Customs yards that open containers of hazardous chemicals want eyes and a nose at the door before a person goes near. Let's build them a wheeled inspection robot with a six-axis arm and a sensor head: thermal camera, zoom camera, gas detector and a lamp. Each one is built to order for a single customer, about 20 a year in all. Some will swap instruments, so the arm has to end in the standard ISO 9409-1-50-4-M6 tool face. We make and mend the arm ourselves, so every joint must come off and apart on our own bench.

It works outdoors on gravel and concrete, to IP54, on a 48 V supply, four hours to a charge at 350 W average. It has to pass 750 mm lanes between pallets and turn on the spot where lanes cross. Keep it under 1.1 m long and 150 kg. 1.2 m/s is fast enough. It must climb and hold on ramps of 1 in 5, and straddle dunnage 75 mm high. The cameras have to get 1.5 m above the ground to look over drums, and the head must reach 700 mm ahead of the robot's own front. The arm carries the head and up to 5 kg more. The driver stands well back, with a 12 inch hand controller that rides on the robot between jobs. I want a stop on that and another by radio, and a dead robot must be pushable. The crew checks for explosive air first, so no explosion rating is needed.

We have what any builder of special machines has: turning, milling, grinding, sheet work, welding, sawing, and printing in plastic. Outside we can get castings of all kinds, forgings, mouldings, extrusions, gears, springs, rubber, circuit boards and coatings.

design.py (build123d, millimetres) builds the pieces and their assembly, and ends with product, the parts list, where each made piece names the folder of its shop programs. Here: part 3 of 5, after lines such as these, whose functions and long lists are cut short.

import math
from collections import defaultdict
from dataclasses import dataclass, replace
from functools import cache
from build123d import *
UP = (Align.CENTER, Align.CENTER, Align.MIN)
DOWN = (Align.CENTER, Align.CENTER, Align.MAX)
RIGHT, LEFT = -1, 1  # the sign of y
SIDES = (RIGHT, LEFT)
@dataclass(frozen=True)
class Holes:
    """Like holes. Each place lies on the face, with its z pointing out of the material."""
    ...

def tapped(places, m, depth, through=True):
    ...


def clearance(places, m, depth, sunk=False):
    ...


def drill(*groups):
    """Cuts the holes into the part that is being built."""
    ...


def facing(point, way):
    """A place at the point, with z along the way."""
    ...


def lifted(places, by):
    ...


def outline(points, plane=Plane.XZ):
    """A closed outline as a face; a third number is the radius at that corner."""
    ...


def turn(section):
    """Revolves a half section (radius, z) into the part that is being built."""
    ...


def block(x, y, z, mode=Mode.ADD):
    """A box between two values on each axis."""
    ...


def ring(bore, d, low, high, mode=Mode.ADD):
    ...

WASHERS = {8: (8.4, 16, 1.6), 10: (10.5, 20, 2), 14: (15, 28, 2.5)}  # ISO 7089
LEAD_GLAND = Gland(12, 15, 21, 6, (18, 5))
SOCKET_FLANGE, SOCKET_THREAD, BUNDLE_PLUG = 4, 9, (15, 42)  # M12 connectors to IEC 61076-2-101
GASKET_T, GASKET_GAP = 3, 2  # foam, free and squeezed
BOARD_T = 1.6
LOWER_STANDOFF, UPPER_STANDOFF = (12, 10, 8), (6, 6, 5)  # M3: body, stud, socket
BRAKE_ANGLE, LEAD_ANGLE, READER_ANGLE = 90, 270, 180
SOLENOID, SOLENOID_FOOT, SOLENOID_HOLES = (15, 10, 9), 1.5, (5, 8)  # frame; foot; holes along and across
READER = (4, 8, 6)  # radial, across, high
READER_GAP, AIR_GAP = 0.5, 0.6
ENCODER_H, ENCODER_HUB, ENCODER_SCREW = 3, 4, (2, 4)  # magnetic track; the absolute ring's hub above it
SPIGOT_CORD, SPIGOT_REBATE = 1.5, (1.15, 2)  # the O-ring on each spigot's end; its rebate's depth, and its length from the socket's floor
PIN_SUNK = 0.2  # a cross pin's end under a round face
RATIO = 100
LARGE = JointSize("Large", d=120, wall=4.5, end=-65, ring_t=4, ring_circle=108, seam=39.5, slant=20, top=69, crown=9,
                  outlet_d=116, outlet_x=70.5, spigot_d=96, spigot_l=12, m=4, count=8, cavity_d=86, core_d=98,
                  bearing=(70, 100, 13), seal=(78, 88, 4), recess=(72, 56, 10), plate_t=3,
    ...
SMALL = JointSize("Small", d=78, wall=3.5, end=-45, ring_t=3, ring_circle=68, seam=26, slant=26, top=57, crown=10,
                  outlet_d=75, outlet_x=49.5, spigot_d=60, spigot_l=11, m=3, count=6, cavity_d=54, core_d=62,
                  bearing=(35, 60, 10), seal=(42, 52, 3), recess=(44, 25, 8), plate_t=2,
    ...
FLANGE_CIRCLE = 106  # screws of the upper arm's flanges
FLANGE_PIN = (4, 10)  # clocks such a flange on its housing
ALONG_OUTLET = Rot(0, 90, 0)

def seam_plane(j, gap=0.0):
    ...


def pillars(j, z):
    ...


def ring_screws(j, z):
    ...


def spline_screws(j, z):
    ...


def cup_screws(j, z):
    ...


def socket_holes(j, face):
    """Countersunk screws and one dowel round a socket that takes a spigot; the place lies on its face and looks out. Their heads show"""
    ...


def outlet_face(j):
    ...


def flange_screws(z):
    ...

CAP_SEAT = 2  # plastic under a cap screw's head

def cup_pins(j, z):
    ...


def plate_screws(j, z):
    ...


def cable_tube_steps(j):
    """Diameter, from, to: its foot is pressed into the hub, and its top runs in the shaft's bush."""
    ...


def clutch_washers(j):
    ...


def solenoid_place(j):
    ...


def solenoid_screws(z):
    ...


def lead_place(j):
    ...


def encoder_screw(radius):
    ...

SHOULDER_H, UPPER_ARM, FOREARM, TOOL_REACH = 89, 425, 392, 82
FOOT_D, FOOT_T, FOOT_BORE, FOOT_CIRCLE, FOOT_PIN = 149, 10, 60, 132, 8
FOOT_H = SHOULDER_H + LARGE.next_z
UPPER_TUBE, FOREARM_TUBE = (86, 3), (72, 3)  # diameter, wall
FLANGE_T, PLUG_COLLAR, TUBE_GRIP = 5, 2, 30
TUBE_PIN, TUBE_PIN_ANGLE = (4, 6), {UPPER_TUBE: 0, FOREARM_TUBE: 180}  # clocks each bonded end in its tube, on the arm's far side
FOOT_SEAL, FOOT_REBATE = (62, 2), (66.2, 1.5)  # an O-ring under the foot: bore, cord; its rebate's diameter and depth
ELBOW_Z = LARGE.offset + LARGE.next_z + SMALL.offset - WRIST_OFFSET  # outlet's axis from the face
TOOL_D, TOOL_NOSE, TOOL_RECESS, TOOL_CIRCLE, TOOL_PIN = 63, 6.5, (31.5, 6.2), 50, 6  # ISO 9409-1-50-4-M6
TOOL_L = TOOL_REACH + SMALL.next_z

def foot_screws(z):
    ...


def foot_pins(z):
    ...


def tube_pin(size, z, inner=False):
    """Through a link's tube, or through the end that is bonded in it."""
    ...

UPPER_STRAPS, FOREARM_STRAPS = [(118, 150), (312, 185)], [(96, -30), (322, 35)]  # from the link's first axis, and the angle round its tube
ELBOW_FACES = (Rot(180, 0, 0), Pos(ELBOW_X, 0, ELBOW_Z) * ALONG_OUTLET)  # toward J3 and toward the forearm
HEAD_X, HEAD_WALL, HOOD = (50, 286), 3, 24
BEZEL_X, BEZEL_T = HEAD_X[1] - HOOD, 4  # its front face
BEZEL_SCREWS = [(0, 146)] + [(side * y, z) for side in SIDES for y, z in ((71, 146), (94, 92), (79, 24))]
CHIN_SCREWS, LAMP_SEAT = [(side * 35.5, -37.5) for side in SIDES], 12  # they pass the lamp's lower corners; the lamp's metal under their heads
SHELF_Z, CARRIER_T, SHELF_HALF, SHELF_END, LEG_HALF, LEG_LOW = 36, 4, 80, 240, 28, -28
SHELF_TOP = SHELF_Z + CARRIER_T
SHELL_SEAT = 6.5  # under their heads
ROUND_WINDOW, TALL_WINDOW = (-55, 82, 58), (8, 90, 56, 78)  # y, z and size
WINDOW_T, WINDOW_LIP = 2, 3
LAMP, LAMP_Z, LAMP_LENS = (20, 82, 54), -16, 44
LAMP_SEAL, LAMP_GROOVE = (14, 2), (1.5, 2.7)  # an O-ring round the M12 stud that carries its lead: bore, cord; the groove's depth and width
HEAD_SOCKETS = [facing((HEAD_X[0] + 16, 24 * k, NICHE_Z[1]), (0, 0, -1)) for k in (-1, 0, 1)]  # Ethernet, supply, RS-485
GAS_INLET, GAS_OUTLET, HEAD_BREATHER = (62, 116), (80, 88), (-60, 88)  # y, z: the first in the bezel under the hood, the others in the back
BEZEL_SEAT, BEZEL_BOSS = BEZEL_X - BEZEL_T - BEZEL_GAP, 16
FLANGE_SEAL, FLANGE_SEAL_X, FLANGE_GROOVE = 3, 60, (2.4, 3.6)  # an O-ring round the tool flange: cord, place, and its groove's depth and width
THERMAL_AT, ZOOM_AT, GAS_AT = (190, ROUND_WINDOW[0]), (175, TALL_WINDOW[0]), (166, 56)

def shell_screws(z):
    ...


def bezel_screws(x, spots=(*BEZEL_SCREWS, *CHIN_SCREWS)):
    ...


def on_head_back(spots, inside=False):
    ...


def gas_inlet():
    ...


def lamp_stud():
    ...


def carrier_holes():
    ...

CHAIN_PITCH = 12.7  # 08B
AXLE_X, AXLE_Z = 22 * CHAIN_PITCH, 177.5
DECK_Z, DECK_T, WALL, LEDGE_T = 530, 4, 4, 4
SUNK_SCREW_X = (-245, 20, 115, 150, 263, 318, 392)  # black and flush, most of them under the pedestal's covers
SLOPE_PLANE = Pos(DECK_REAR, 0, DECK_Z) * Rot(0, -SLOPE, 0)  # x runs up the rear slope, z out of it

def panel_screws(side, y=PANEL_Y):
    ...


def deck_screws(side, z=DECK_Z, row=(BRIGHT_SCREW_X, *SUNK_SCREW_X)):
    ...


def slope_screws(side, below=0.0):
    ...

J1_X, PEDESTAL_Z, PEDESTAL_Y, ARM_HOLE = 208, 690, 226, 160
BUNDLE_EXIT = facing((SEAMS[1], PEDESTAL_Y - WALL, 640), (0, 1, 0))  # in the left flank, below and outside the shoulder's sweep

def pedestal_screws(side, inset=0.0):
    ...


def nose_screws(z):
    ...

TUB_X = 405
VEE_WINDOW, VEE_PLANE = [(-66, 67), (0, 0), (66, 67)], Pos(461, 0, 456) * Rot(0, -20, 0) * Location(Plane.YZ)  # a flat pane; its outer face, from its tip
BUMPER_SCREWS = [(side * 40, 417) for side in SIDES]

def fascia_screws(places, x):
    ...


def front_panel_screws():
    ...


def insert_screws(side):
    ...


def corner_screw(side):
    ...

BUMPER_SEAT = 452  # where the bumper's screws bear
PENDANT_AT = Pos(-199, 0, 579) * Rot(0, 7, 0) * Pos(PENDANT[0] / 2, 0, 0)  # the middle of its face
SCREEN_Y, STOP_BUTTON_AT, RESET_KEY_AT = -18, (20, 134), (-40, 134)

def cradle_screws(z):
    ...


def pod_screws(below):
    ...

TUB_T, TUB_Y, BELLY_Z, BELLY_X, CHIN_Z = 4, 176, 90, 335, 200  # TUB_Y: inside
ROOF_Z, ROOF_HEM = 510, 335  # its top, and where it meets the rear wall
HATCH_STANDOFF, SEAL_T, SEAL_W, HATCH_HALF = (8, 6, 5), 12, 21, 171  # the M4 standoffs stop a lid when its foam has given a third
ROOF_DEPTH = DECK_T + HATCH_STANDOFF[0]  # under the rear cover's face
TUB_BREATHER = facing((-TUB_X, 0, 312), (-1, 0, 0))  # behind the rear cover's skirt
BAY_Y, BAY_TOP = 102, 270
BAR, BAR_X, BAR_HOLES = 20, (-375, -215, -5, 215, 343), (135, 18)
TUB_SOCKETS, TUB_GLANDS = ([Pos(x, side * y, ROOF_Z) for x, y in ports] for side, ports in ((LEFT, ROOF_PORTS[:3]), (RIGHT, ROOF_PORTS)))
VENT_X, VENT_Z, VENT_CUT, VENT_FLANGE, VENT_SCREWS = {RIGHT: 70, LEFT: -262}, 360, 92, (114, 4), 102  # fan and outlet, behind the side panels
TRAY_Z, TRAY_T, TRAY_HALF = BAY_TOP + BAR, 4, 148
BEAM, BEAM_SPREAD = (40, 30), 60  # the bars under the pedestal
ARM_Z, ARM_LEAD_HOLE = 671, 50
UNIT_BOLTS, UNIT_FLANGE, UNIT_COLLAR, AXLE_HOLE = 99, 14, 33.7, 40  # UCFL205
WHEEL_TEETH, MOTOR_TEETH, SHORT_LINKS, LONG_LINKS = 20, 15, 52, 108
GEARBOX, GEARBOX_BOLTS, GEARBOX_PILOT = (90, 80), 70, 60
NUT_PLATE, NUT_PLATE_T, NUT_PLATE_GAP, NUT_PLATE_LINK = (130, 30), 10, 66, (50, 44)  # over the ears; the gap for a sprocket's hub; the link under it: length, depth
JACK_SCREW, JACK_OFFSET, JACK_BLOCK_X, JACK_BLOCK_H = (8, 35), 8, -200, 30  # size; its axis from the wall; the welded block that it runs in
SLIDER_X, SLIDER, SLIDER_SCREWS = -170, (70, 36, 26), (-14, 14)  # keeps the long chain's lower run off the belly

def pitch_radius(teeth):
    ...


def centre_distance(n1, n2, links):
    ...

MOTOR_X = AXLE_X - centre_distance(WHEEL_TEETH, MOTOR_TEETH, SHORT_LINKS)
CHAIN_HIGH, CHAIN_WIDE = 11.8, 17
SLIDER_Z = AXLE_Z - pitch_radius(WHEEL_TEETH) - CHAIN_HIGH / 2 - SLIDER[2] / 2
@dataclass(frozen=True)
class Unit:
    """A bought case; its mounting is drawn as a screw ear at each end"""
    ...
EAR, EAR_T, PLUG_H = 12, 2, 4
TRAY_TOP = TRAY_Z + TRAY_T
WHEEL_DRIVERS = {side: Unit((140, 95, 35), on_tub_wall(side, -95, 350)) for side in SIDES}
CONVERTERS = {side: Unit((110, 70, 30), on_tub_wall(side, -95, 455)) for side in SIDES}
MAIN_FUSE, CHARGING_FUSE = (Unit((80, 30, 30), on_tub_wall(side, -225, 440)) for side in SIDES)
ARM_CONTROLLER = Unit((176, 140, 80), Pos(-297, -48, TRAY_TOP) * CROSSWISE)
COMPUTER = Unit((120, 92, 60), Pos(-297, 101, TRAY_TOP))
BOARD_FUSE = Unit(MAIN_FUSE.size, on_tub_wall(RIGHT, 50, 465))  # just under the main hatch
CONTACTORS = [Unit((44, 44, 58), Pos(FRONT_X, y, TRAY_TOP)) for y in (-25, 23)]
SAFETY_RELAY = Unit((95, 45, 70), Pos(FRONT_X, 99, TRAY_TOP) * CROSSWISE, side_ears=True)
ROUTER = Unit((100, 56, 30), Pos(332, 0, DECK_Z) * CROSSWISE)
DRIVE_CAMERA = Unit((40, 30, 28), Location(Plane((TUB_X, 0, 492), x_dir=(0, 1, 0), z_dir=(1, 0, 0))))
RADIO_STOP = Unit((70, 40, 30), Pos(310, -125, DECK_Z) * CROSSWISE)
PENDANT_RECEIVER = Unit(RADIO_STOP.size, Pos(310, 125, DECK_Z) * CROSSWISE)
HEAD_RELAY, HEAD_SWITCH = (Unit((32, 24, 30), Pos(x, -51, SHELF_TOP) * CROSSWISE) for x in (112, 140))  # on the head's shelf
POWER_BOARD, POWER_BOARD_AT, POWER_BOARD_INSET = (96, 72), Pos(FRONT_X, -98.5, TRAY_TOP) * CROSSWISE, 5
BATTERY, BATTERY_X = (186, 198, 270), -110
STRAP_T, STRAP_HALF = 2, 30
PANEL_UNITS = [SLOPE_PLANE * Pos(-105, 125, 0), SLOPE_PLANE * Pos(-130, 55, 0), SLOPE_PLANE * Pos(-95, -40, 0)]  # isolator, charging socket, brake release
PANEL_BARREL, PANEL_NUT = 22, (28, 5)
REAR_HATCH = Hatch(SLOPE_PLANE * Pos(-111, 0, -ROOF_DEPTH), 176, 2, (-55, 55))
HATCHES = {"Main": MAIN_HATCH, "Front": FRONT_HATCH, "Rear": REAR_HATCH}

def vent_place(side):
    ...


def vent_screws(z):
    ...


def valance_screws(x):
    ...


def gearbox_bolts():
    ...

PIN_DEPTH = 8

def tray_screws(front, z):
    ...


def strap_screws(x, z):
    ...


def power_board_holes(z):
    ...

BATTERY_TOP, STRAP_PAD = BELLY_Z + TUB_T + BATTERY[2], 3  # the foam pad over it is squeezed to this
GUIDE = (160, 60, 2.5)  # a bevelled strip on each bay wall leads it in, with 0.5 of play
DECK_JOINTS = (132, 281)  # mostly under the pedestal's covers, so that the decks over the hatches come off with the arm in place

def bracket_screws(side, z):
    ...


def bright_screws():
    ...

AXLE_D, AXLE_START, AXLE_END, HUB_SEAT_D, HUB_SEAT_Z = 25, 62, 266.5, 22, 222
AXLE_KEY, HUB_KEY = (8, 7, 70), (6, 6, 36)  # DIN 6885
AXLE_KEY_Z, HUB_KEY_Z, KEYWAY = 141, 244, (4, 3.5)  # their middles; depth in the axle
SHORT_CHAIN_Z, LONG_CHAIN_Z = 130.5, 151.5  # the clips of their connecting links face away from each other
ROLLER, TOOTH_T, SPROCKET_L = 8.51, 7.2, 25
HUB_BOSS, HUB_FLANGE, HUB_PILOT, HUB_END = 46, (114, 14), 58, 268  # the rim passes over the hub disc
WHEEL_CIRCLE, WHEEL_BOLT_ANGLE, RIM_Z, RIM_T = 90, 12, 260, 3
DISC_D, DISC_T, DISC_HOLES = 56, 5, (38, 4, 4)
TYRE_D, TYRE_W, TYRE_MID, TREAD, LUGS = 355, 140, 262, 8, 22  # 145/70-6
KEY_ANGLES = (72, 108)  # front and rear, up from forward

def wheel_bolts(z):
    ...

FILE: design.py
@cache
def make_tyre():
    r, w = TYRE_D / 2, TYRE_W / 2
    carcass = [(76, 51), (83, 54), (87, 57), (90, 62), (120, w + 1, 70), (r - 29, w - 5), (r - 15, w - 19), (r - TREAD, w - 35)]  # radius, and z from the middle
    inside = [(70, 40), (110, w - 9), (r - 40, w - 13), (r - 16, w - 40)]
    shoulder = [(r - 36, w - 10), (r - 30, w - 2), (r - 19, w - 3), (r - 7, w - 16), (r, w - 35), (r, w - 40), (r - 14, w - 40)]
    crown = [(r - 14, 3), (r, 3), (r, 24), (r - 14, 24)]

    def section(half):
        return [(p[0], TYRE_MID + p[1], *p[2:]) for p in half] + [(p[0], TYRE_MID - p[1], *p[2:]) for p in half[::-1]]

    with BuildPart() as lugs:  # one pitch of shoulder lugs and crown blocks, staggered from side to side
        for side in SIDES:
            for block_section, lead in ((shoulder, 0), (crown, 0.25)):
                start = Rot(0, 0, (lead + side / 4) * 360 / LUGS)
                revolve(start * outline([(u, TYRE_MID + side * z) for u, z in block_section]), Axis.Z, 200 / LUGS)
    with BuildPart() as tyre:
        turn(section(carcass))
        with PolarLocations(0, LUGS, 90 / LUGS / 2):
            add(lugs.part)
        revolve(outline(section(inside)), Axis.Z, mode=Mode.SUBTRACT)
    return tyre.part


@cache
def make_sprocket(teeth, bore, hub, key):
    p, seat, flank = pitch_radius(teeth), 0.51 * ROLLER, 0.12 * ROLLER * (teeth + 2)
    tips, t = p + 2.6, math.radians(64 - 45 / teeth)
    end = Vector(p - seat * math.cos(t), seat * math.sin(t))
    centre = Vector(p - (seat + flank) * math.cos(t), (seat + flank) * math.sin(t))
    on, tip = (centre + (end - centre).rotate(Axis.Z, math.degrees(k * 3.2 / flank)) for k in (1, 2))
    with BuildSketch() as gap:
        with BuildLine():
            ThreePointArc(end, (p - seat, 0), (end.X, -end.Y))
            ThreePointArc((end.X, -end.Y), (on.X, -on.Y), (tip.X, -tip.Y))
            Line((tip.X, -tip.Y), tip)
            ThreePointArc(tip, on, end)
        make_face()
    with BuildPart() as sprocket:
        with BuildSketch():
            Circle(tips)
            with PolarLocations(0, teeth):
                add(gap.sketch, mode=Mode.SUBTRACT)
        extrude(amount=TOOTH_T / 2, both=True)
        ring(0, hub, TOOTH_T / 2, SPROCKET_L - TOOTH_T / 2)
        Cylinder(bore / 2, 3 * SPROCKET_L, mode=Mode.SUBTRACT)
        block((0, bore / 2 + 0.42 * key), (-key / 2, key / 2), (-SPROCKET_L, SPROCKET_L), Mode.SUBTRACT)
        drill(Holes([facing((hub / 2, 0, SPROCKET_L / 2), (1, 0, 0))], 6, hub / 2))
    return sprocket.part


WHEEL_SPROCKET, MOTOR_SPROCKET = (WHEEL_TEETH, AXLE_D, 60, AXLE_KEY[0]), (MOTOR_TEETH, 20, 45, 6)  # teeth, bore, hub, key


def chain_pins(n2, links):
    """From a seat at the top of the front axle's sprocket toward the other one, which lies on +x."""
    r1, r2, centres = pitch_radius(WHEEL_TEETH), pitch_radius(n2), centre_distance(WHEEL_TEETH, n2, links)
    a = math.asin((r1 - r2) / centres)
    run, wrap = centres * math.cos(a) / CHAIN_PITCH, n2 * (0.5 - a / math.pi)
    pins = []
    for k in range(links):
        s = (k - a * WHEEL_TEETH / 2 / math.pi) % links
        if s < run:
            pins.append(Vector(r1 * math.sin(a), r1 * math.cos(a)) + Vector(math.cos(a), -math.sin(a)) * s * CHAIN_PITCH)
        elif s < run + wrap:
            pins.append(Vector(centres, 0) + Vector(0, r2).rotate(Axis.Z, -math.degrees(a) - (s - run) * 360 / n2))
        elif s < 2 * run + wrap:
            pins.append(Vector(centres + r2 * math.sin(a), -r2 * math.cos(a)) - Vector(math.cos(a), math.sin(a)) * (s - run - wrap) * CHAIN_PITCH)
        else:
            pins.append(Vector(0, -r1).rotate(Axis.Z, -math.degrees(a) - (s - 2 * run - wrap) * 360 / WHEEL_TEETH))
    return pins


@cache
def make_chain(n2, links):
    """The link plates and pin ends are drawn as two bands"""
    centres, inner = centre_distance(WHEEL_TEETH, n2, links), 7.75
    a = math.asin((pitch_radius(WHEEL_TEETH) - pitch_radius(n2)) / centres)

    def loop(grow):
        r1, r2, up, down = pitch_radius(WHEEL_TEETH) + grow, pitch_radius(n2) + grow, Vector(math.sin(a), math.cos(a)), Vector(math.sin(a), -math.cos(a))
        far = Vector(centres, 0)
        return Wire([Edge.make_line(up * r1, far + up * r2), Edge.make_three_point_arc(far + up * r2, far + (r2, 0), far + down * r2),
                     Edge.make_line(far + down * r2, down * r1), Edge.make_three_point_arc(down * r1, (-r1, 0), up * r1)])

    band = Face(loop(CHAIN_HIGH / 2), [loop(-CHAIN_HIGH / 2)])
    with BuildPart() as chain:
        for side in SIDES:
            extrude(Pos(0, 0, side * inner / 2) * band, (CHAIN_WIDE - inner) / 2, dir=(0, 0, side))
        with BuildSketch():
            with Locations(*chain_pins(n2, links)):
                Circle(ROLLER / 2)
        extrude(amount=inner / 2, both=True)
    return chain.part


def slider_taps():
    return tapped([facing((x, -SLIDER[1] / 2, 0), (0, -1, 0)) for x in SLIDER_SCREWS], 6, 20, through=False)


SLIDER_RAMP = 30


@cache
def make_chain_slider():
    length, width, height = SLIDER
    ramp = height / 2 * math.tan(math.radians(SLIDER_RAMP))
    with BuildPart() as slider:
        extrude(outline([(-length / 2 - ramp, -height / 2), (length / 2 + ramp, -height / 2), (length / 2 - ramp, height / 2), (ramp - length / 2, height / 2)]), width / 2, both=True)
        drill(slider_taps())
    return slider.part


def unit_bolts(z):
    return [Pos(end * UNIT_BOLTS / 2, 0, z) for end in (-1, 1)]


def nut_plate_taps():
    return tapped(unit_bolts(NUT_PLATE_T), 14, NUT_PLATE_T)


@cache
def make_nut_plate():
    """Open toward +y, so that a sprocket's hub drops in between its ears."""
    (length, height), (link, depth), gap = NUT_PLATE, NUT_PLATE_LINK, NUT_PLATE_GAP / 2
    half = [(gap, 0), (gap, height / 2, 3), (length / 2, height / 2, 3), (length / 2, -height / 2, 6), (link / 2, -depth, 10)]
    with BuildPart() as plate:
        with BuildSketch():
            add(outline([*half, *((-p[0], *p[1:]) for p in half[::-1])][::-1], Plane.XY))
            Circle(gap, mode=Mode.SUBTRACT)
        extrude(amount=NUT_PLATE_T)
        drill(nut_plate_taps())
    return plate.part


@cache
def make_bearing_unit_housing():  # UCFL205 with its insert's outer ring
    with BuildPart() as unit:
        with BuildSketch():
            Circle(34)
            with GridLocations(UNIT_BOLTS, 0, 2, 1):
                Circle(15.5)
            Polygon((-55.3, -14.4), (-12.7, -31.5), (12.7, -31.5), (55.3, -14.4), (55.3, 14.4), (12.7, 31.5), (-12.7, 31.5), (-55.3, 14.4), align=None)
        extrude(amount=UNIT_FLANGE)
        turn([(0, UNIT_FLANGE), (32, UNIT_FLANGE), (31, 27), (26, 27), (26, 24.5), (0, 24.5)])
        Cylinder(16.9, 60, mode=Mode.SUBTRACT)
        ring(0, 56, 0, 7.5, Mode.SUBTRACT)
        drill(Holes(unit_bolts(UNIT_FLANGE), 16, UNIT_FLANGE))
    return unit.part


def unit_grub_screws(radius):
    return [Rot(0, 0, angle) * Pos(radius, 0, 31) * Rot(0, 90, 0) for angle in (-60, 60)]


@cache
def make_bearing_unit_inner_ring():
    with BuildPart() as inner:
        ring(AXLE_D, UNIT_COLLAR, 1.7, 35.8)
        drill(Holes(unit_grub_screws(UNIT_COLLAR / 2), 6, 5))
    return inner.part


@cache
def make_gearmotor():
    """Its output points along z from its face; the motor stands on +x."""
    side, deep = GEARBOX
    with BuildPart() as case:
        Box(side, side, deep, align=DOWN)
        fillet(case.edges().filter_by(Axis.Z), 5)
        Cylinder(GEARBOX_PILOT / 2, 3, align=UP)
        with Locations(facing((side / 2, 0, -deep / 2), (1, 0, 0))):
            Cylinder(deep / 2 - 1, 45, align=UP)
        with BuildSketch(Plane.YZ.offset(side / 2 + 45)):
            with Locations((0, -deep / 2)):
                RectangleRounded(deep - 1, deep - 1, 12)
        extrude(amount=145)
        with Locations(facing((side / 2 + 190, 0, -deep / 2), (1, 0, 0))):  # the encoder's cover
            Cylinder(32, 25, align=UP)
        drill(Holes([Pos(u, v, 0) for u, v in gearbox_bolts()], 8, 16), Holes([Pos(0, 0, 3)], MOTOR_SPROCKET[1] + 0.1, 40))
    return case.part


@cache
def make_gearmotor_shaft():
    r, key, end = MOTOR_SPROCKET[1] / 2, MOTOR_SPROCKET[3], SHORT_CHAIN_Z - BAY_Y + TOOTH_T / 2
    with BuildPart() as shaft:
        ring(0, 2 * r, -36.9, end)
        block((0, r + 2.5), (-key / 2, key / 2), (6, end - 2))  # its key
    return shaft.part


# ---------------------------------------------------------------- bought electrics


@cache
def make_cased_unit(size, side_ears=False):
    height, (along, across) = size[2], (size[side_ears], size[not side_ears])
    with BuildPart() as case:
        Box(*size, align=UP)
        fillet(case.edges().filter_by(Axis.Z), 3)
        Box(along + 2 * EAR, min(across - 8, 40), EAR_T, rotation=(0, 0, 90 * side_ears), align=UP)
        with Locations((0, 0, height)):  # its plugs
            Box(size[0] / 2, 10, PLUG_H, align=UP)
        drill(clearance(Unit(size, Pos(), side_ears).ears(EAR_T), 4, EAR_T))
    return case.part


BATTERY_POSTS = [(-72, -70), (72, -70)]
HANDLE, HANDLE_Y = (116, 50, 8), 40  # width, reach, rod; its hinge


def make_battery():
    """Its two handles are drawn folded down, and as one with the case"""
    width, reach, rod = HANDLE
    half = [(width / 2, 0), (width / 2, reach, 2 * rod), (-width / 2, reach, 2 * rod), (-width / 2, 0)]
    bail = [*half, (rod - width / 2, 0), (rod - width / 2, reach - rod, rod), (width / 2 - rod, reach - rod, rod), (width / 2 - rod, 0)]
    with BuildPart() as battery:
        Box(*BATTERY, align=UP)
        fillet(battery.edges().filter_by(Axis.Z), 8)
        with Locations(*[(x, y, BATTERY[2]) for x, y in BATTERY_POSTS]):
            Cylinder(10, 10, align=UP)
        for angle in (0, 180):
            extrude(Rot(0, 0, angle) * Pos(0, HANDLE_Y, BATTERY[2]) * outline(bail, Plane.XY), rod, dir=(0, 0, 1))
    return battery.part


@cache
def make_vent(depth):
    """A louvred flange; the filter mat and the fan behind it are drawn as one block"""
    side, thick = VENT_FLANGE
    with BuildPart() as vent:
        for size, amount in ((side, thick), (VENT_CUT - 1, -depth)):
            with BuildSketch():
                RectangleRounded(size, size, 5)
            extrude(amount=amount)
        with Locations((0, 0, thick)), GridLocations(0, 10, 1, 8):
            Box(VENT_CUT - 10, 6, thick - 1, align=DOWN, mode=Mode.SUBTRACT)
        drill(clearance(vent_screws(thick), 4, thick))
    return vent.part


@cache
def make_panel_unit(knob=0):
    with BuildPart() as unit:
        turn([(0, -36), (PANEL_BARREL / 2, -36), (PANEL_BARREL / 2, 0), (16, 0), (16, 5), (13, 8), (0, 8)])
        if knob:
            Box(knob, 7, 16, align=UP)
    return unit.part


# ---------------------------------------------------------------- where each copy lies, on which body, and when it goes in

POSE = {"base": -5, "shoulder": -13.5, "elbow": 61, "wrist 1": -38, "wrist 2": 0, "wrist 3": 0}
AT, BODIES, JOINS = defaultdict(list), defaultdict(list), []
ABOVE, LIFT = (0, 0, 1), (0, 0, 450)  # LIFT: out of the main hatch


def put(piece, body, *places):
    """Notes copies of a piece, and gives their names."""
    names = [f"{piece}-{len(AT[piece]) + k}" for k in range(1, len(places) + 1)]
    AT[piece] += places
    BODIES[body] += names
    return names


def way(place, local=(0, 0, 1)):
    return [round(v, 6) for v in (place * Pos(*local)).position - place.position]


def point(place, *local):
    return [round(v, 3) for v in (place * Pos(*local)).position]


def step(names, direction, travel):
    return {"put": names, "from": list(direction), "travel": travel}


def along_path(names, *moves):
    return {"put": names, "path": [list(move) for move in moves]}


def grouped(name, steps, direction, travel):
    return [{"group": name, "steps": steps}, step([f"@{name}"], direction, travel)]


def join(first, second, how):
    JOINS.append([*first, *second, how])


def way_in(names, direction, travel, onward):
    """Straight in, or by further moves where that way is shut."""
    return along_path(names, [round(v * travel, 3) for v in direction], *onward) if onward else step(names, direction, travel)


def fasten(screw, body, places, frame=Pos(), travel=30, onward=()):
    """One step for each way that these screws come from."""
    ways = defaultdict(list)
    for place in places:
        ways[tuple(way(frame * place))] += put(screw, body, frame * place)
    return [way_in(names, direction, travel, onward) for direction, names in ways.items()]


def through_hatch(side, x):
    """From a chain bay: up past the cross bars, along to the main hatch, and out."""
    return (0, 0, 220), *[(BATTERY_X - x, 0, 0)] * (x != BATTERY_X), (0, -side * 120, 0), LIFT


def fit_glands(piece, body, places, wall, travel, onward=()):
    """Each gland, socket or vent goes in from its place's side of the wall, and its lock nut from the other."""
    nuts = put("Lock nut M12", body, *lifted(places, -wall - LEAD_GLAND.nut[1]))
    return [step(put(piece, body, *places), way(places[0]), 20), way_in(nuts, way(places[0], (0, 0, -1)), travel, onward)]


def plug_in(body, sockets):
    return step(put("Bundle plug", body, *lifted(sockets, SOCKET_FLANGE)), way(sockets[0]), 15)


def next_joint(j, frame):
    """The frame of the hub that sits in this housing's outlet."""
    return frame * Pos(j.offset, 0, 0) * ALONG_OUTLET


def previous_joint(j, hub):
    """The frame of the housing in whose outlet this hub sits."""
    return hub * Rot(0, -90, 0) * Pos(-j.offset, 0, 0)


HUB_1 = Pos(J1_X, 0, ARM_Z + SHOULDER_H)
CASE_1 = HUB_1 * Rot(0, 0, POSE["base"] - 90)
HUB_2 = next_joint(LARGE, CASE_1)
CASE_2 = HUB_2 * Rot(0, 0, 180 - POSE["shoulder"])
CASE_3 = CASE_2 * Pos(UPPER_ARM, 0, 0) * Rot(0, 0, 180)
HUB_3 = CASE_3 * Rot(0, 0, 180 - POSE["elbow"])
ELBOW_AT = HUB_3 * Pos(0, 0, LARGE.next_z) * Rot(180, 0, 0)
CASE_4 = HUB_3 * Pos(FOREARM, 0, LARGE.next_z - ELBOW_Z) * Rot(0, 180, 0)
HUB_4 = CASE_4 * Rot(0, 0, 180 + POSE["wrist 1"])
CASE_5 = previous_joint(SMALL, HUB_4)
HUB_5 = CASE_5 * Rot(0, 0, 90 + POSE["wrist 2"])
CASE_6 = previous_joint(SMALL, HUB_5)
HUB_6 = CASE_6 * Rot(0, 0, 180 + POSE["wrist 3"])
HEAD_AT = HUB_6 * ALONG_OUTLET


def strap_places(link, straps):
    """On a link that runs along its frame's x: z along the tube, and x toward the cables."""
    return [link * Pos(x, 0, 0) * Rot(180 - angle, 0, 0) * ALONG_OUTLET for x, angle in straps]


STRAPS = {"upper arm": strap_places(CASE_2, UPPER_STRAPS), "forearm": strap_places(HUB_3 * Pos(0, 0, LARGE.next_z - ELBOW_Z), FOREARM_STRAPS)}

GEAR_SCREWS = {4: ("Circular spline screw M4x18", "Flexspline screw M5x16", "Ring screw M4x12", "Socket screw M5x20", "Ring screw M4x12"),
               3: ("Circular spline screw M3x12", "Flexspline screw M3x12", "Ring screw M3x10", "Socket screw M4x16", "Plate screw M2.5x8")}
ARM_JOINTS, ARM_COUPLES, ARM_DRIVES = [], [], []


def dowels(size, body, places, holder, travel=25):
    """Pressed into the holder, each with its outer end at its place."""
    pins = put("Dowel {:g}x{}".format(*size), body, *lifted(places, -size[1]))
    for pin in pins:
        join([pin], holder, "press")
    return step(pins, way(places[0]), travel)


def spigot_seal(j, body, face, spigot):
    """The face's z looks out of the socket."""
    seal = put(f"{j.name} spigot seal", body, face * Pos(0, 0, SPIGOT_REBATE[1] - j.spigot_l - SPIGOT_CORD / 2))
    join(seal, spigot, "press")  # it is stretched into its rebate
    return step(seal, way(face, (0, 0, -1)), 10)


def build_joint(name, j, housing_name, case, hub, before, after, case_moves, travel, torque):
    """A joint as it is built on the bench. Its housing is on the body after the axis or on the one before, and its hub on the other."""
    on_case, on_hub, on_rotor = (after, before, f"{name} rotor") if case_moves else (before, after, f"{name} rotor")
    up, down = way(case), way(case, (0, 0, -1))
    spline_screw, cup_screw, ring_screw, _, plate_screw = GEAR_SCREWS[j.m]

    def part(piece, body, place):
        return put(f"{j.name} {piece}", body, place)

    def bearing(kind, z, outer_body, inner_body, frame=case):
        return part(f"{kind} outer ring", outer_body, case * Pos(0, 0, z)), part(f"{kind} inner ring", inner_body, frame * Pos(0, 0, z))

    shell = put(housing_name, on_case, case)
    stator, windings = part("stator", on_case, case), part("stator windings", on_case, case)
    shaft, rotor, cam = part("motor shaft", on_rotor, case), part("rotor", on_rotor, case), part("wave generator", on_rotor, case)
    front, rear = (bearing("rotor bearing", z, on_case, on_rotor) for z in (j.front_z, j.rear_z))
    output = bearing("crossed roller bearing", j.bearing_z, on_case, on_hub, hub)
    flange, tube, cup = part("output hub", on_hub, hub), part("cable tube", on_hub, hub), part("flexspline", on_hub, hub)
    clamp, seal = part("clamp ring", on_case, case), part("lip seal", on_case, case * Pos(0, 0, j.end + 0.4))
    shield, grommet = part("motor shield", on_case, case), part("lead grommet", on_case, case * lead_place(j))
    star = part("brake star wheel", f"{name} star", case * Pos(0, 0, j.star_z))
    washers, bush = [part("friction washer", on_rotor, case * place) for place in clutch_washers(j)], part("tube bush", on_rotor, case * Pos(0, 0, j.shaft_top))
    spring = part("clutch spring", on_rotor, case * Pos(0, 0, (j.clutch_z + j.star_z - j.clutch_spring[0]) / 2))
    clip = part("clutch circlip", on_rotor, case * Pos(0, 0, j.clip_z))
    motor_ring = part("motor encoder ring", on_rotor, case * Pos(0, 0, j.clip_z + j.circlip[1]))
    ring_place = case * Pos(0, 0, j.joint_ring_z) * Rot(0, 0, 90)
    joint_ring = [{"put": part("absolute encoder ring", on_hub, ring_place)},
                  *fasten("Set screw M2x4", on_hub, [encoder_screw(cable_tube_steps(j)[1][0] / 2 + ENCODER_SCREW[1])], ring_place, 8)]
    board = part("drive board", on_case, case * Pos(0, 0, j.board_z))
    motor_reader, joint_reader = (put(piece, on_case, case * Rot(0, 0, READER_ANGLE) * Pos(d / 2 + READER_GAP + READER[0] / 2, 0, z))
                                  for piece, d, z in (("Motor encoder reader", j.motor_ring_d, j.board_z - READER[2]), ("Absolute encoder reader", j.joint_ring_d, j.board_z + BOARD_T)))
    for first, second, how in ((stator, shell, "glue"), (rotor, shaft, "glue"), (cam, shaft, "press"), (front[1], shaft, "press"), (rear[1], shaft, "press"),
                               (front[0], shell, "glue"), (output[1], flange, "press"), (tube, flange, "press"), (seal, clamp, "press"), (bush, shaft, "press"), (grommet, shield, "press"),
                               (clip, shaft, "snap"), (motor_ring, shaft, "glue"), (motor_reader, board, "solder"), (joint_reader, board, "solder")):
        join(first, second, how)

    steps = [{"put": shell}, step(stator + windings, up, 90),
             *grouped(f"{name} rotor", [{"put": shaft}, step(bush, up, 20), step(rotor, up, 60), step(front[0] + front[1], down, 30), step(rear[0] + rear[1], up, 30)], up, 100),
             step(cam, down, 70), step(part("circular spline", on_case, case), down, 70), *fasten(spline_screw, on_case, spline_screws(j, j.spline_z), case, 70),
             {"group": f"{name} clamp ring", "steps": [{"put": clamp}, step(seal, down, 10)]},
             *grouped(f"{name} output", [{"put": flange}, step(tube, up, 20), step([f"@{name} clamp ring"], up, 130), step(output[0] + output[1], up, 130),
                                         step(part("clamp plate", on_hub, hub * Pos(0, 0, j.hub_z)), up, 120), *fasten(plate_screw, on_hub, plate_screws(j, j.boss_z), hub, 120),
                                         step(cup, up, 120), dowels(j.cup_pin, on_hub, [hub * place for place in cup_pins(j, j.pilot_z)], flange, 120),
                                         *fasten(cup_screw, on_hub, cup_screws(j, j.boss_z + j.cup[3]), hub, 120), spigot_seal(j, on_hub, hub * Pos(0, 0, j.next_z), flange)], down, 130),
             *fasten(ring_screw, on_case, ring_screws(j, j.end), case),
             step(part("wave washer", on_case, case * Pos(0, 0, j.rear_z + j.rotor_bearing[2])), up, 40), step(shield, up, 45), step(grommet, up, 30),
             *fasten("Lower standoff", on_case, pillars(j, j.shield_z), case, 45),
             *(step(piece, up, 30) for piece in (washers[0], spring, washers[1], star, washers[2], clip, motor_ring)),
             step(put("Brake solenoid", on_case, case * solenoid_place(j)), up, 35), *fasten("Brake screw M2.5x6", on_case, solenoid_screws(SOLENOID_FOOT), case * solenoid_place(j)),
             *grouped(f"{name} board", [{"put": board}, step(motor_reader, down, 10), step(joint_reader, up, 10)], up, 30),
             *fasten("Upper standoff", on_case, pillars(j, j.board_z + BOARD_T), case),
             *grouped(f"{name} absolute ring", joint_ring, up, 30),
             step(part("cap gasket", on_case, case * Location(seam_plane(j, (GASKET_GAP - GASKET_T) / 2))), up, 45), step(part("cap", on_case, case), up, 45),
             *fasten("Cap screw M3x6", on_case, pillars(j, j.post_z + CAP_SEAT), case)]

    at, axis = point(case, 0, 0, 0), up if name != "shoulder" and name != "elbow" else down
    ARM_JOINTS.extend([{"name": name, "type": "hinge", "on": before, "moves": after, "at": at, "axis": axis, "range": [-travel - POSE[name], travel - POSE[name]]},
                       {"name": f"{name} motor", "type": "hinge", "on": on_case, "moves": on_rotor, "at": at, "axis": axis},
                       {"name": f"{name} clutch", "type": "hinge", "on": on_rotor, "moves": f"{name} star", "at": at, "axis": axis, "holds_by": washers[1] + star}])
    ARM_COUPLES.append({"follows": f"{name} motor", "drive": name, "ratio": RATIO if case_moves else -RATIO, "between": cam + cup, "unit": True})
    ARM_DRIVES.append({"joint": name, "by": stator + rotor, "rated": torque[0], "peak": torque[1], "speed": 180, "brake": True})
    return {"group": name, "steps": steps}


def socket_screws(j, face, body, holder):
    screws, pin = socket_holes(j, face)
    return [dowels(j.link_pin, body, lifted(pin.places, -PIN_SUNK), [holder]), *fasten(GEAR_SCREWS[j.m][3], body, screws.places)]


def build_head():
    tool, ahead, up = "head", way(HEAD_AT, (1, 0, 0)), way(HEAD_AT)
    bolts, under, _, _, _ = carrier_holes()
    inside = [{"put": put("Head carrier", tool, HEAD_AT)}]
    for piece, unit in (("Head relay module", HEAD_RELAY), ("Head Ethernet switch", HEAD_SWITCH)):
        inside += [step(put(piece, tool, HEAD_AT * unit.place), up, 20), *fasten("Button screw M4x6", tool, unit.ears(EAR_T), HEAD_AT, 40)]
    for piece, at in (("Thermal camera", THERMAL_AT), ("Zoom camera", ZOOM_AT), ("Gas detector", GAS_AT)):
        inside.append(step(put(piece, tool, HEAD_AT * Pos(*at, SHELF_TOP)), up, 20))
    inside += fasten("Button screw M4x10", tool, under.places, HEAD_AT)
    case, seal = put("Head shell", tool, HEAD_AT), put("Bezel seal", tool, HEAD_AT * Location(Plane.YZ.offset(BEZEL_SEAT)))
    o_ring = put("Flange seal", tool, HEAD_AT * facing((FLANGE_SEAL_X, 0, 0), (1, 0, 0)))
    join(seal, case, "glue")
    join(o_ring, case, "press")  # it lies in its groove, squeezed by the tool flange
    shell = [{"put": case}, step(o_ring, ahead, 240)]
    for piece, places in (("Bundle socket", HEAD_SOCKETS), ("Gas filter", on_head_back([GAS_OUTLET])), ("Breather", on_head_back([HEAD_BREATHER]))):
        shell += fit_glands(piece, tool, [HEAD_AT * place for place in places], HEAD_WALL, 15, [way(HEAD_AT, (60, 0, 0)), way(HEAD_AT, (0, 0, -10)), way(HEAD_AT, (180, 0, 0))])
    shell += [*grouped("instruments", inside, ahead, 220), *fasten("Button screw M4x10", tool, shell_screws(SHELF_Z - SHELL_SEAT), HEAD_AT, 40), step(seal, ahead, 40)]
    bezel, pane = put("Head bezel", tool, HEAD_AT), HEAD_AT * Location(Plane.YZ.offset(BEZEL_X - WINDOW_T))
    panes = put("Thermal window", tool, pane * Pos(*ROUND_WINDOW[:2])), put("Camera window", tool, pane * Pos(*TALL_WINDOW[:2]))
    lamp = put("Head lamp", tool, HEAD_AT) + put("Head lamp lens", tool, HEAD_AT * facing((BEZEL_X + LAMP[0], 0, LAMP_Z), (1, 0, 0)))
    for glass in panes:
        join(glass, bezel, "glue")
    stud = HEAD_AT * lamp_stud()
    front = [{"put": bezel}, step(panes[0] + panes[1], ahead, 30), step(put("Lamp seal", tool, stud * Pos(0, 0, LAMP_GROOVE[0] / 2)), ahead, 30), step(lamp, ahead, 40),
             step(put("Lock nut M12", tool, stud * Pos(0, 0, -BEZEL_T - LEAD_GLAND.nut[1])), way(stud, (0, 0, -1)), 20), *fit_glands("Gas filter", tool, [HEAD_AT * gas_inlet()], BEZEL_T, 15)]
    return [*grouped("head", shell, ahead, 50), *fasten("Cap screw M6x10", tool, bolts.places, HEAD_AT, 220), *grouped("bezel", front, ahead, 50),
            *fasten("Tapping screw 3.5x13", tool, bezel_screws(BEZEL_X, BEZEL_SCREWS), HEAD_AT, 45),
            *fasten("Tapping screw 3.5x25", tool, bezel_screws(BEZEL_X + LAMP_SEAT, CHIN_SCREWS), HEAD_AT, 45), plug_in(tool, [HEAD_AT * socket for socket in HEAD_SOCKETS])]


def build_arm():
    large, small = (67, 150), (7.8, 28)  # rated and peak torque of the gears, N m
    joints = [build_joint("base", LARGE, "Base housing", CASE_1, HUB_1, "chassis", "shoulder link", True, 180, large),
              build_joint("shoulder", LARGE, "Upper arm housing", CASE_2, HUB_2, "shoulder link", "upper arm", True, 180, large),
              build_joint("elbow", LARGE, "Upper arm housing", CASE_3, HUB_3, "upper arm", "forearm", False, 165, large),
              build_joint("wrist 1", SMALL, "Wrist housing", CASE_4, HUB_4, "forearm", "wrist 1 link", False, 180, small),
              build_joint("wrist 2", SMALL, "Wrist housing", CASE_5, HUB_5, "wrist 1 link", "wrist 2 link", False, 180, small),
              build_joint("wrist 3", SMALL, "Wrist housing", CASE_6, HUB_6, "wrist 2 link", "head", False, 180, small)]
    foot = Pos(J1_X, 0, ARM_Z)
    turret = [{"put": ["@base"]}, step(["@shoulder"], way(HUB_2), 30), *socket_screws(LARGE, CASE_1 * outlet_face(LARGE), "shoulder link", "Base housing-1")]
    steps = [*joints, step(put("Foot seal", "chassis", foot * Pos(0, 0, FOOT_REBATE[1] / 2)), ABOVE, 30),
             step(put("Arm foot", "chassis", foot), ABOVE, 30), *fasten("Cap screw M8x20", "chassis", foot_screws(FOOT_T), foot),
             *grouped("turret", turret, ABOVE, 30), *socket_screws(LARGE, foot * Pos(0, 0, FOOT_H), "chassis", "Arm foot-1")]

    def tube_screws(end, housing_copy):
        pin = dowels(FLANGE_PIN, "upper arm", [end * Pos(FLANGE_CIRCLE / 2, 0, FLANGE_T)], [housing_copy], 15)
        return [pin, *(along_path(put("Ring screw M4x12", "upper arm", end * place), way(end, (0, 0, 20)), way(end * place, (40, 0, 0))) for place in flange_screws(FLANGE_T))]

    def link(name, j, size, body, end_piece, ends, shoulder):
        tube = put(name, body, ends[0] * Pos(0, 0, shoulder))
        bonding = [{"put": tube}]
        for end in ends:
            plug, pin = put(end_piece, body, end), end * tube_pin(size, shoulder + TUBE_GRIP / 2).places[0]
            join(plug, tube, "glue")
            bonding += [step(plug, way(end, (0, 0, -1)), 45), dowels(TUBE_PIN, body, lifted([pin], -PIN_SUNK), tube), spigot_seal(j, body, end, plug)]
        return grouped(name.lower(), bonding, way(ends[0]), 20)

    ends = [CASE_2 * outlet_face(LARGE), CASE_3 * outlet_face(LARGE)]
    steps += [*link("Upper arm tube", LARGE, UPPER_TUBE, "upper arm", "Upper arm flange", ends, FLANGE_T), *tube_screws(ends[0], "Upper arm housing-1"),
              step(["@elbow"], way(ends[0]), 20), *tube_screws(ends[1], "Upper arm housing-2"),
              step(put("Elbow", "forearm", ELBOW_AT), way(ELBOW_AT), 20), *socket_screws(LARGE, ELBOW_AT * ELBOW_FACES[0], "forearm", "Elbow-1")]
    ends = [ELBOW_AT * ELBOW_FACES[1], CASE_4 * outlet_face(SMALL)]
    steps += [*link("Forearm tube", SMALL, FOREARM_TUBE, "forearm", "Forearm plug", ends, PLUG_COLLAR), *socket_screws(SMALL, ends[0], "forearm", "Elbow-1"),
              step(["@wrist 1"], way(ends[0]), 20), *socket_screws(SMALL, ends[1], "forearm", "Wrist housing-1")]
    for k, hub, case in ((2, HUB_4, CASE_5), (3, HUB_5, CASE_6)):
        steps += [step([f"@wrist {k}"], way(hub, (0, 0, -1)), 20), *socket_screws(SMALL, case * outlet_face(SMALL), f"wrist {k - 1} link", f"Wrist housing-{k}")]
    socket, out = HUB_6 * Pos(0, 0, SMALL.next_z), way(HUB_6, (0, 0, -1))
    flange, pin = put("Tool flange", "head", socket), put("Dowel 6x10", "head", socket * Pos(TOOL_CIRCLE / 2, 0, -TOOL_L - CARRIER_T))
    join(pin, flange, "press")
    return steps + [step(flange, out, 20), *socket_screws(SMALL, socket, "head", *flange), step(pin, out, 15)]


def tie_straps():
    steps = []
    for link, places in STRAPS.items():
        straps = put(f"{link.capitalize()} cable strap", link, *places)
        for strap in straps:
            join([strap], [f"{link.capitalize()} tube-1"], "tie")
        steps.append({"put": straps, "in_place": "tied"})
    return steps


def bay_faces(side):
    """The y of a chain bay's outer and inner face, each with the way into the bay."""
    return (side * TUB_Y, -side), (side * (BAY_Y + TUB_T), side)

def build_frame():
    frame = "chassis"
    belly, sides = put("Tub belly", frame, Pos()), [put(name, frame, Pos()) for name in ("Right tub side", "Left tub side")]
    bays = [put("Bay wall", frame, Location(Plane.XZ.offset(y))) for y in (BAY_Y, -BAY_Y - TUB_T)]
    bars = [put("Cross bar", frame, Pos(x, 0, BAY_TOP)) for x in BAR_X]
    beams = [put("Pedestal beam", frame, Pos(J1_X + end * BEAM_SPREAD, 0, ROOF_Z - TUB_T)) for end in (-1, 1)]
    roof, column, top = put("Tub roof", frame, Pos()), put("Pedestal column", frame, Pos(J1_X, 0, ROOF_Z)), put("Pedestal top", frame, Pos(J1_X, 0, ARM_Z))
    for bay in bays:  # TIG throughout, and unbroken along the tub's seams
        join(bay, belly, "weld")
    for side in sides:
        for other in (belly, roof, *bars, *beams):
            join(side, other, "weld")
    for bar in bars:
        for bay in bays:
            join(bar, bay, "weld")
    for first, second in ((roof, belly), (column, roof), (top, column), *((beam, roof) for beam in beams)):
        join(first, second, "weld")
    lugs = []
    for side, flank, bay in zip(SIDES, sides, bays):
        for wall, (y, inward) in zip((flank, bay), bay_faces(side)):
            lugs += put("Jack block", frame, Pos(JACK_BLOCK_X, y + inward * BAR / 2, AXLE_Z) * Rot(0, 0, 90 - 90 * inward))
            join(lugs[-1:], wall, "weld")
    pins = put("Dowel 8x16", frame, *(Pos(J1_X, 0, ARM_Z) * place for place in foot_pins(0.5 - PIN_DEPTH)))
    for pin in pins:
        join([pin], top, "press")
    pedestal = [{"put": roof}, step(sum(beams, []), (0, 0, -1), 180), step(column, ABOVE, 10), step(top, ABOVE, 10)]
    return [{"put": belly}, step(sum(bays, []), ABOVE, 450), step(sides[0], (0, RIGHT, 0), 20), step(sides[1], (0, LEFT, 0), 20),
            step(lugs, ABOVE, 380), step(sum(bars, []), ABOVE, 270), *grouped("roof", pedestal, ABOVE, 200), step(pins, ABOVE, 15)]


def fit_tub_glands():
    fittings = [("Bundle socket", TUB_SOCKETS), ("Lead gland", TUB_GLANDS), ("Breather", [TUB_BREATHER])]
    return [s for piece, places in fittings for s in fit_glands(piece, "chassis", places, TUB_T, 45, [(BATTERY_X - places[0].position.X, 0, 0), LIFT])]


def fit_vents():
    steps = []
    for piece, place in zip(("Filter fan", "Outlet filter"), map(vent_place, SIDES)):
        steps += [step(put(piece, "chassis", place), way(place), 50), *fasten("Button screw M4x8", "chassis", vent_screws(VENT_FLANGE[1]), place)]
    return steps


def close_tub():
    on, steps = "chassis", []
    for name, hatch in HATCHES.items():
        seal = put(f"{name} hatch seal", on, hatch.place)
        join(seal, ["Tub roof-1"], "glue")
        steps += [*fasten("Hatch standoff", on, hatch.placed_screws()), step(seal, way(hatch.place), 25)]
    for name, hatch in list(HATCHES.items())[:2]:
        lid = put(f"{name} hatch lid", on, hatch.place * Pos(0, 0, HATCH_STANDOFF[0]))
        steps += [step(lid, ABOVE, 25), *fasten("Button screw M4x8", on, hatch.placed_screws(HATCH_STANDOFF[0] + TUB_T))]
    return steps


SIDE_NAMES = {RIGHT: "right", LEFT: "left"}
BASE_JOINTS, BASE_COUPLES, BASE_DRIVES, WHEELS = [], [], [], []


def axle_frame(side, x, angle):
    return Location(Plane((x, 0, AXLE_Z), x_dir=(math.cos(math.radians(angle)), 0, math.sin(math.radians(angle))), z_dir=(0, side, 0)))


def sprocket_on(piece, size, body, frame, z, hub_outward):
    place = frame * Pos(0, 0, z) * Rot(0 if hub_outward else 180, 0, 0)
    grub = place * facing((size[1] / 2 + (3 if size is WHEEL_SPROCKET else 2.5) + 10, 0, SPROCKET_L / 2), (1, 0, 0))
    return put(piece, body, place), grub


def bearing_unit(side, x, body, frame, outer):
    """The step of a nut plate in the chain bay, and those of the unit and its bolts on the wall's other face."""
    face, inward = bay_faces(side)[not outer]
    plate = put("Bearing nut plate", "chassis", Location(Plane((x, face, AXLE_Z), x_dir=(-inward, 0, 0), z_dir=(0, inward, 0))))
    seat = Location(Plane((x, face - inward * TUB_T, AXLE_Z), x_dir=(1, 0, 0), z_dir=(0, -inward, 0)))
    collar = frame * Pos(0, 0, abs(seat.position.Y)) * Rot(0 if outer else 180, 0, 0)
    unit = put("Axle bearing unit", "chassis", seat) + put("Axle bearing inner ring", body, collar)
    unit += put("Axle bearing grub screw", body, *(collar * place for place in unit_grub_screws(AXLE_D / 2 + 6)))
    onward = () if outer else ((BATTERY_X - x, 0, 0), LIFT)
    return (along_path(plate, (0, inward * 30, 0), (BATTERY_X - x, 0, 0), *through_hatch(side, BATTERY_X)),
            [way_in(unit, way(seat), 45, onward), *fasten("Washer M14", "chassis", unit_bolts(UNIT_FLANGE), seat, 30, onward),
             *fasten("Bearing bolt M14x30", "chassis", unit_bolts(UNIT_FLANGE + WASHERS[14][2]), seat, 55, onward)])


def build_axle(side, front):
    """The steps inside the tub, those of the wheel, and the sprockets."""
    name, x = f"{SIDE_NAMES[side]} {'front' if front else 'rear'} wheel", AXLE_X if front else -AXLE_X
    frame, out = axle_frame(side, x, KEY_ANGLES[not front]), (0, side, 0)
    wheels = [sprocket_on("Wheel sprocket", WHEEL_SPROCKET, name, frame, z, z == LONG_CHAIN_Z) for z in (LONG_CHAIN_Z, SHORT_CHAIN_Z)[:1 + front]]
    axle = put("Axle", name, frame)
    (outer_plate, outer), (inner_plate, inner) = (bearing_unit(side, x, name, frame, outside) for outside in (True, False))
    key = put("Axle key", name, frame * Pos(AXLE_D / 2 - KEYWAY[0], 0, AXLE_KEY_Z))
    inside = [outer_plate, *outer, inner_plate, *(along_path(sprocket, *through_hatch(side, x)) for sprocket, _ in wheels), step(axle, out, 160),
              along_path(key, (0, -side * 120, 0), (BATTERY_X - x, 0, 0), LIFT), *inner,
              *fasten("Set screw M6x10", name, [grub for _, grub in wheels], travel=25, onward=through_hatch(side, x))]
    wheel = [step(put("Hub key", name, frame * Pos(HUB_SEAT_D / 2 - KEYWAY[1], 0, HUB_KEY_Z)), way(frame, (1, 0, 0)), 10), step(put("Wheel hub", name, frame), out, 50),
             step(put("Rim", name, frame) + (tyre := put("Tyre", name, frame)), out, 130), *fasten("Washer M10", name, wheel_bolts(RIM_Z + RIM_T), frame, 80),
             *fasten("Wheel bolt M10x20", name, wheel_bolts(RIM_Z + RIM_T + WASHERS[10][2]), frame, 80), step(put("Hub disc", name, frame * Pos(0, 0, HUB_END)), out, 60),
             *fasten("Washer M8", name, [Pos(0, 0, HUB_END + DISC_T)], frame, 80), *fasten("Axle screw M8x25", name, [Pos(0, 0, HUB_END + DISC_T + WASHERS[8][2])], frame, 80)]
    BASE_JOINTS.append({"name": name, "type": "hinge", "on": "chassis", "moves": name, "at": [x, side * TYRE_MID, AXLE_Z], "axis": [0, 1, 0]})
    WHEELS.append([name, *tyre])
    return inside, wheel, [sprocket for sprocket, _ in wheels]


def build_drive(side, front_sprockets, rear_sprockets):
    name, front, rear = (f"{SIDE_NAMES[side]} {what}" for what in ("drive", "front wheel", "rear wheel"))
    pin = max(chain_pins(MOTOR_TEETH, SHORT_LINKS), key=lambda p: p.X) - Vector(AXLE_X - MOTOR_X, 0)
    case = axle_frame(side, MOTOR_X, 90) * Pos(0, 0, BAY_Y)
    shaft = axle_frame(side, MOTOR_X, 180 - math.degrees(math.atan2(pin.Y, pin.X)) - 4 * 360 / MOTOR_TEETH)
    motor = put("Wheel gearmotor", "chassis", case) + put("Wheel gearmotor shaft", name, shaft * Pos(0, 0, BAY_Y))
    sprocket, grub = sprocket_on("Motor sprocket", MOTOR_SPROCKET, name, shaft, SHORT_CHAIN_Z, False)
    chains = [put(piece, "chassis", Location(Plane((AXLE_X, side * z, AXLE_Z), x_dir=(-1, 0, 0), z_dir=(0, 1, 0)))) for piece, z in (("Motor chain", SHORT_CHAIN_Z), ("Axle chain", LONG_CHAIN_Z))]
    slider = Pos(SLIDER_X, side * (TUB_Y - SLIDER[1] / 2), SLIDER_Z) * Rot(0, 0, 90 + 90 * side)
    BASE_JOINTS.append({"name": name, "type": "hinge", "on": "chassis", "moves": name, "at": [MOTOR_X, side * BAY_Y, AXLE_Z], "axis": [0, 1, 0]})
    BASE_COUPLES.extend([{"follows": front, "drive": name, "between": front_sprockets[1] + sprocket, "belt": chains[0][0]},
                         {"follows": rear, "drive": front, "between": rear_sprockets[0] + front_sprockets[0], "belt": chains[1][0]}])
    BASE_DRIVES.append({"joint": name, "by": motor, "rated": 60, "peak": 145, "speed": 640, "brake": True})  # 2.39 N m x 28 x 0.9; 1.5 m/s at the tyres
    washers = [Pos(u, v, TUB_T) for u, v in gearbox_bolts()]
    jacks = [facing((NUT_PLATE[0] / 2 - AXLE_X + JACK_SCREW[1], y + inward * JACK_OFFSET, AXLE_Z), (1, 0, 0)) for y, inward in bay_faces(side)]
    return [along_path(motor, (0, -side * 36, 0), (-5, 0, 0), LIFT),
            *fasten("Washer M8", "chassis", washers, case, 10), *fasten("Gearbox bolt M8x20", "chassis", lifted(washers, WASHERS[8][2]), case, 30),
            along_path(sprocket, (0, side * 30, 0), *through_hatch(side, MOTOR_X)), *fasten("Set screw M6x10", name, [grub], travel=25),
            along_path(put("Chain slider", "chassis", slider), (BATTERY_X - SLIDER_X, 0, 0), *through_hatch(side, BATTERY_X)), *fasten("Cap screw M6x20", "chassis", lifted(slider_taps().places, TUB_T), slider),
            *fasten("Jack screw M8x35", "chassis", jacks, travel=50, onward=through_hatch(side, BATTERY_X)),
            *({"put": chain, "in_place": "wound"} for chain in chains)]


def mount(piece, unit, travel=20, onward=()):
    return [way_in(put(piece, "chassis", unit.place), way(unit.place), travel, onward), *fasten("Button screw M4x6", "chassis", unit.ears(EAR_T), Pos(), travel, onward)]


def build_front_tray():
    """All of it goes straight down through the front hatch."""
    on, drop = "chassis", 250
    return [step(put("Front tray", on, Pos()), ABOVE, drop), *fasten("Tray screw M4x12", on, tray_screws(True, TRAY_TOP), travel=drop),
            *fasten("Upper standoff", on, power_board_holes(0), POWER_BOARD_AT, drop), step(put("Power board", on, POWER_BOARD_AT * Pos(0, 0, UPPER_STANDOFF[0])), ABOVE, drop),
            *fasten("Cap screw M3x6", on, power_board_holes(UPPER_STANDOFF[0] + BOARD_T), POWER_BOARD_AT, drop),
            *mount("Contactor", CONTACTORS[0], drop), *mount("Contactor", CONTACTORS[1], drop), *mount("Safety relay", SAFETY_RELAY, drop)]


def build_electrics():
    on_walls = [*(("Wheel driver", WHEEL_DRIVERS[side]) for side in SIDES), ("24 V converter", CONVERTERS[RIGHT]), ("12 V converter", CONVERTERS[LEFT]),
                ("Main fuse", MAIN_FUSE), ("Charging fuse", CHARGING_FUSE), ("Board fuse", BOARD_FUSE)]
    steps = [s for piece, unit in on_walls for s in mount(piece, unit, 60, [(BATTERY_X - unit.place.position.X, 0, 0), LIFT])]
    for side, bay in zip(SIDES, ("Bay wall-1", "Bay wall-2")):
        cheek = put("Battery guide", "chassis", Location(Plane((BATTERY_X, side * BAY_Y, BAY_TOP - GUIDE[2] / 2), x_dir=(0, 0, -1), z_dir=(0, -side, 0))))
        join(cheek, [bay], "glue")
        steps.append(along_path(cheek, (0, -side * 20, 0), LIFT))
    tray = [{"put": put("Rear tray", "chassis", Pos())}, *mount("Arm controller", ARM_CONTROLLER), *mount("Computer", COMPUTER)]
    battery, pad = put("Battery", "chassis", Pos(BATTERY_X, 0, BELLY_Z + TUB_T)), put("Battery pad", "chassis", Pos(BATTERY_X, 0, BATTERY_TOP - 1))
    strap = put("Battery strap", "chassis", Pos())
    join(pad, strap, "glue")
    return [{"group": "rear tray", "steps": tray}, along_path(["@rear tray"], (0, 0, 3), (160, 0, 0), LIFT),
            *fasten("Button screw M4x12", "chassis", tray_screws(False, TRAY_TOP)), *steps,
            step(battery, ABOVE, 450), *grouped("battery strap", [{"put": strap}, step(pad, (0, 0, -1), 90)], ABOVE, 250),
            *fasten("Button screw M4x12", "chassis", strap_screws(BAR_X[1], TRAY_TOP + STRAP_T) + strap_screws(BAR_X[2], TRAY_Z + STRAP_T)),
            *mount("Drive camera", DRIVE_CAMERA)]


def build_covers():
    on, ahead = "chassis", (1, 0, 0)
    steps = []
    for side in SIDES:
        panels = [put(f"{SIDE_NAMES[side].title()} {bay} panel", on, Pos())[0] for bay in ("rear", "middle", "front")]
        steps += [*(step([panel], (0, side, 0), 120) for panel in panels), *fasten("Panel screw M4x8", on, panel_screws(side)),
                  step(put(f"{SIDE_NAMES[side].title()} front insert", on, Pos()), ahead, 60), *fasten("Button screw M4x8", on, fascia_screws(insert_screws(side), TUB_X + 4), travel=80),
                  *fasten("Tapping screw 3.5x13", on, fascia_screws(corner_screw(side), TUB_X + 4), travel=60)]
    panel, pane = put("Front panel", on, Pos()), put("Front window", on, VEE_PLANE * Pos(0, 0, -WINDOW_T))
    join(pane, panel, "glue")
    front = [{"put": panel}, step(pane, way(VEE_PLANE), 20), step(put("Bumper", on, Pos()), ahead, 30),
             *fasten("Tapping screw 3.5x25", on, [facing((BUMPER_SEAT, y, z), (-1, 0, 0)) for y, z in BUMPER_SCREWS], travel=80)]
    steps += [*grouped("front panel", front, ahead, 60), *fasten("Button screw M4x8", on, fascia_screws(front_panel_screws(), TUB_X + 4), travel=90),
              step(put("Valance", on, Pos()), (1, 0, -0.3), 30), *fasten("Button screw M4x8", on, valance_screws(TUB_X + DECK_T))]

    out = way(SLOPE_PLANE)
    rear = [{"put": put("Rear cover", on, Pos())}, step(put("Tail pod", on, Pos()), out, 10), *fasten("Tapping screw 3.5x13", on, pod_screws(DECK_T)),
            step(put("Battery isolator", on, PANEL_UNITS[0]) + put("Charging socket", on, PANEL_UNITS[1]) + put("Brake release switch", on, PANEL_UNITS[2]), out, 45),
            step(put("Panel nut", on, *lifted(PANEL_UNITS, -DECK_T - PANEL_NUT[1])), way(SLOPE_PLANE, (0, 0, -1)), 40)]
    steps += [*grouped("rear cover", rear, out, 60), *fasten("Button screw M4x8", on, REAR_HATCH.placed_screws(ROOF_DEPTH)),
              *fasten("Tapping screw 3.5x13", on, slope_screws(RIGHT) + slope_screws(LEFT))]
    return steps + build_decks()


def build_decks():
    on, turned_round = "chassis", Pos(sum(DECK_JOINTS), 0, 0) * Rot(0, 0, 180)
    front = [{"put": put("Front deck", on, Pos())}, step(put("Nose", on, Pos()), ABOVE, 10), *fasten("Tapping screw 3.5x13", on, nose_screws(DECK_Z - DECK_T)),
             *mount("Radio router", ROUTER), *mount("Radio stop receiver", RADIO_STOP), *mount("Pendant receiver", PENDANT_RECEIVER)]
    stop = PENDANT_AT * Pos(*STOP_BUTTON_AT)
    pendant = put("Teach pendant", on, PENDANT_AT) + put("Pendant screen", on, PENDANT_AT) + put("Stop collar", on, stop) + put("Emergency stop button", on, stop)
    cradle = put("Pendant cradle", on, Pos())
    join(pendant[:1], cradle, "rests")
    rear = [{"put": put("Rear deck", on, Pos())}, step(cradle, ABOVE, 30), *fasten("Tapping screw 3.5x13", on, cradle_screws(DECK_Z - DECK_T))]
    steps = [step(put("Side deck", on, Pos(), turned_round), ABOVE, 20), along_path(put("Main deck", on, Pos()), (0, 0, 3), (-45, 0, 0), LIFT),
             {"group": "front deck", "steps": front}, along_path(["@front deck"], (0, 0, 3), (30, 0, 0), LIFT), *grouped("rear deck", rear, ABOVE, 60),
             *fasten("Deck screw M4x12", on, bright_screws()), *fasten("Sunk deck screw M4x12", on, [place for side in SIDES for place in deck_screws(side, row=SUNK_SCREW_X)])]
    for side in SIDES:
        steps += [step(put(f"{SIDE_NAMES[side].title()} cover bracket", on, Pos()), ABOVE, 10), *fasten("Button screw M4x8", on, bracket_screws(side, DECK_Z + DECK_T), travel=20)]
    grommet = put("Bundle grommet", on, BUNDLE_EXIT)
    join(grommet, ["Left cover bracket-1"], "press")
    return [*steps, step(grommet, way(BUNDLE_EXIT), 15), plug_in(on, TUB_SOCKETS), step(pendant, way(PENDANT_AT), 40)]


def build_pedestal_covers():
    steps = []
    for side in SIDES:
        covers = [put(f"{SIDE_NAMES[side].title()} {end} pedestal cover", "chassis", Pos()) for end in ("rear", "front")]
        screws, out = put("Panel screw M4x8", "chassis", *pedestal_screws(side)), (0, side * 200, 0)
        steps += [along_path(covers[0], (0, 0, 3), (0, side * 60, 0), (-25, 0, 0), out), along_path(covers[1], (0, 0, 3), out),
                  step(screws[:-2], (0, side, 0), 30), along_path(screws[-2:], (0, 0, 10), out)]
    return steps


def build_robot():
    steps, axles = build_frame(), {(side, front): build_axle(side, front) for side in SIDES for front in (True, False)}
    steps += [s for inside, _, _ in axles.values() for s in inside] + fit_tub_glands()
    for side in SIDES:
        steps += build_drive(side, axles[side, True][2], axles[side, False][2])
    steps += build_electrics() + build_front_tray() + fit_vents() + close_tub() + build_covers() + [s for _, wheel, _ in axles.values() for s in wheel]
    return steps + build_arm() + build_head() + build_pedestal_covers() + tie_straps()



RED, DARK, PALE, BUS, SAFE = "red rubber", "black rubber", "#e9dfe2 rubber", "#8a8fa0 rubber", "yellow rubber"
BEND = 3.2  # least radius, in diameters
BRANCH = 4.5  # 6 mm2, which the main fuse guards


def rounded_way(corners, radius):
    """Body, point, direction and the way across, along corners that are rounded as far as their legs allow."""
    spots = [Vector(corner[1]) for corner in corners]
    legs = [b - a for a, b in zip(spots, spots[1:])]
    halves = [0, *(math.radians(a.get_angle(b)) / 2 for a, b in zip(legs, legs[1:])), 0]
    wanted = [radius * math.tan(half) for half in halves]
    fits = [min(1, leg.length / max(a + b, 1e-6)) for leg, a, b in zip(legs, wanted, wanted[1:])]
    stations = []
    for k, (body, _, across) in enumerate(corners):
        before, after = legs[max(k - 1, 0)].normalized(), legs[min(k, len(legs) - 1)].normalized()
        arc = [(spots[k], after)]
        if halves[k] > 0.01:
            reach = wanted[k] * min(fits[k - 1], fits[k])
            middle = spots[k] + (after - before).normalized() * reach * math.tan(halves[k] / 2)
            arc = [(spots[k] - before * reach, before), (middle, (before + after).normalized()), (spots[k] + after * reach, after)]
        stations += [(body, spot, heading, across) for spot, heading in arc if not stations or (spot - stations[-1][1]).length > 1]
    return stations
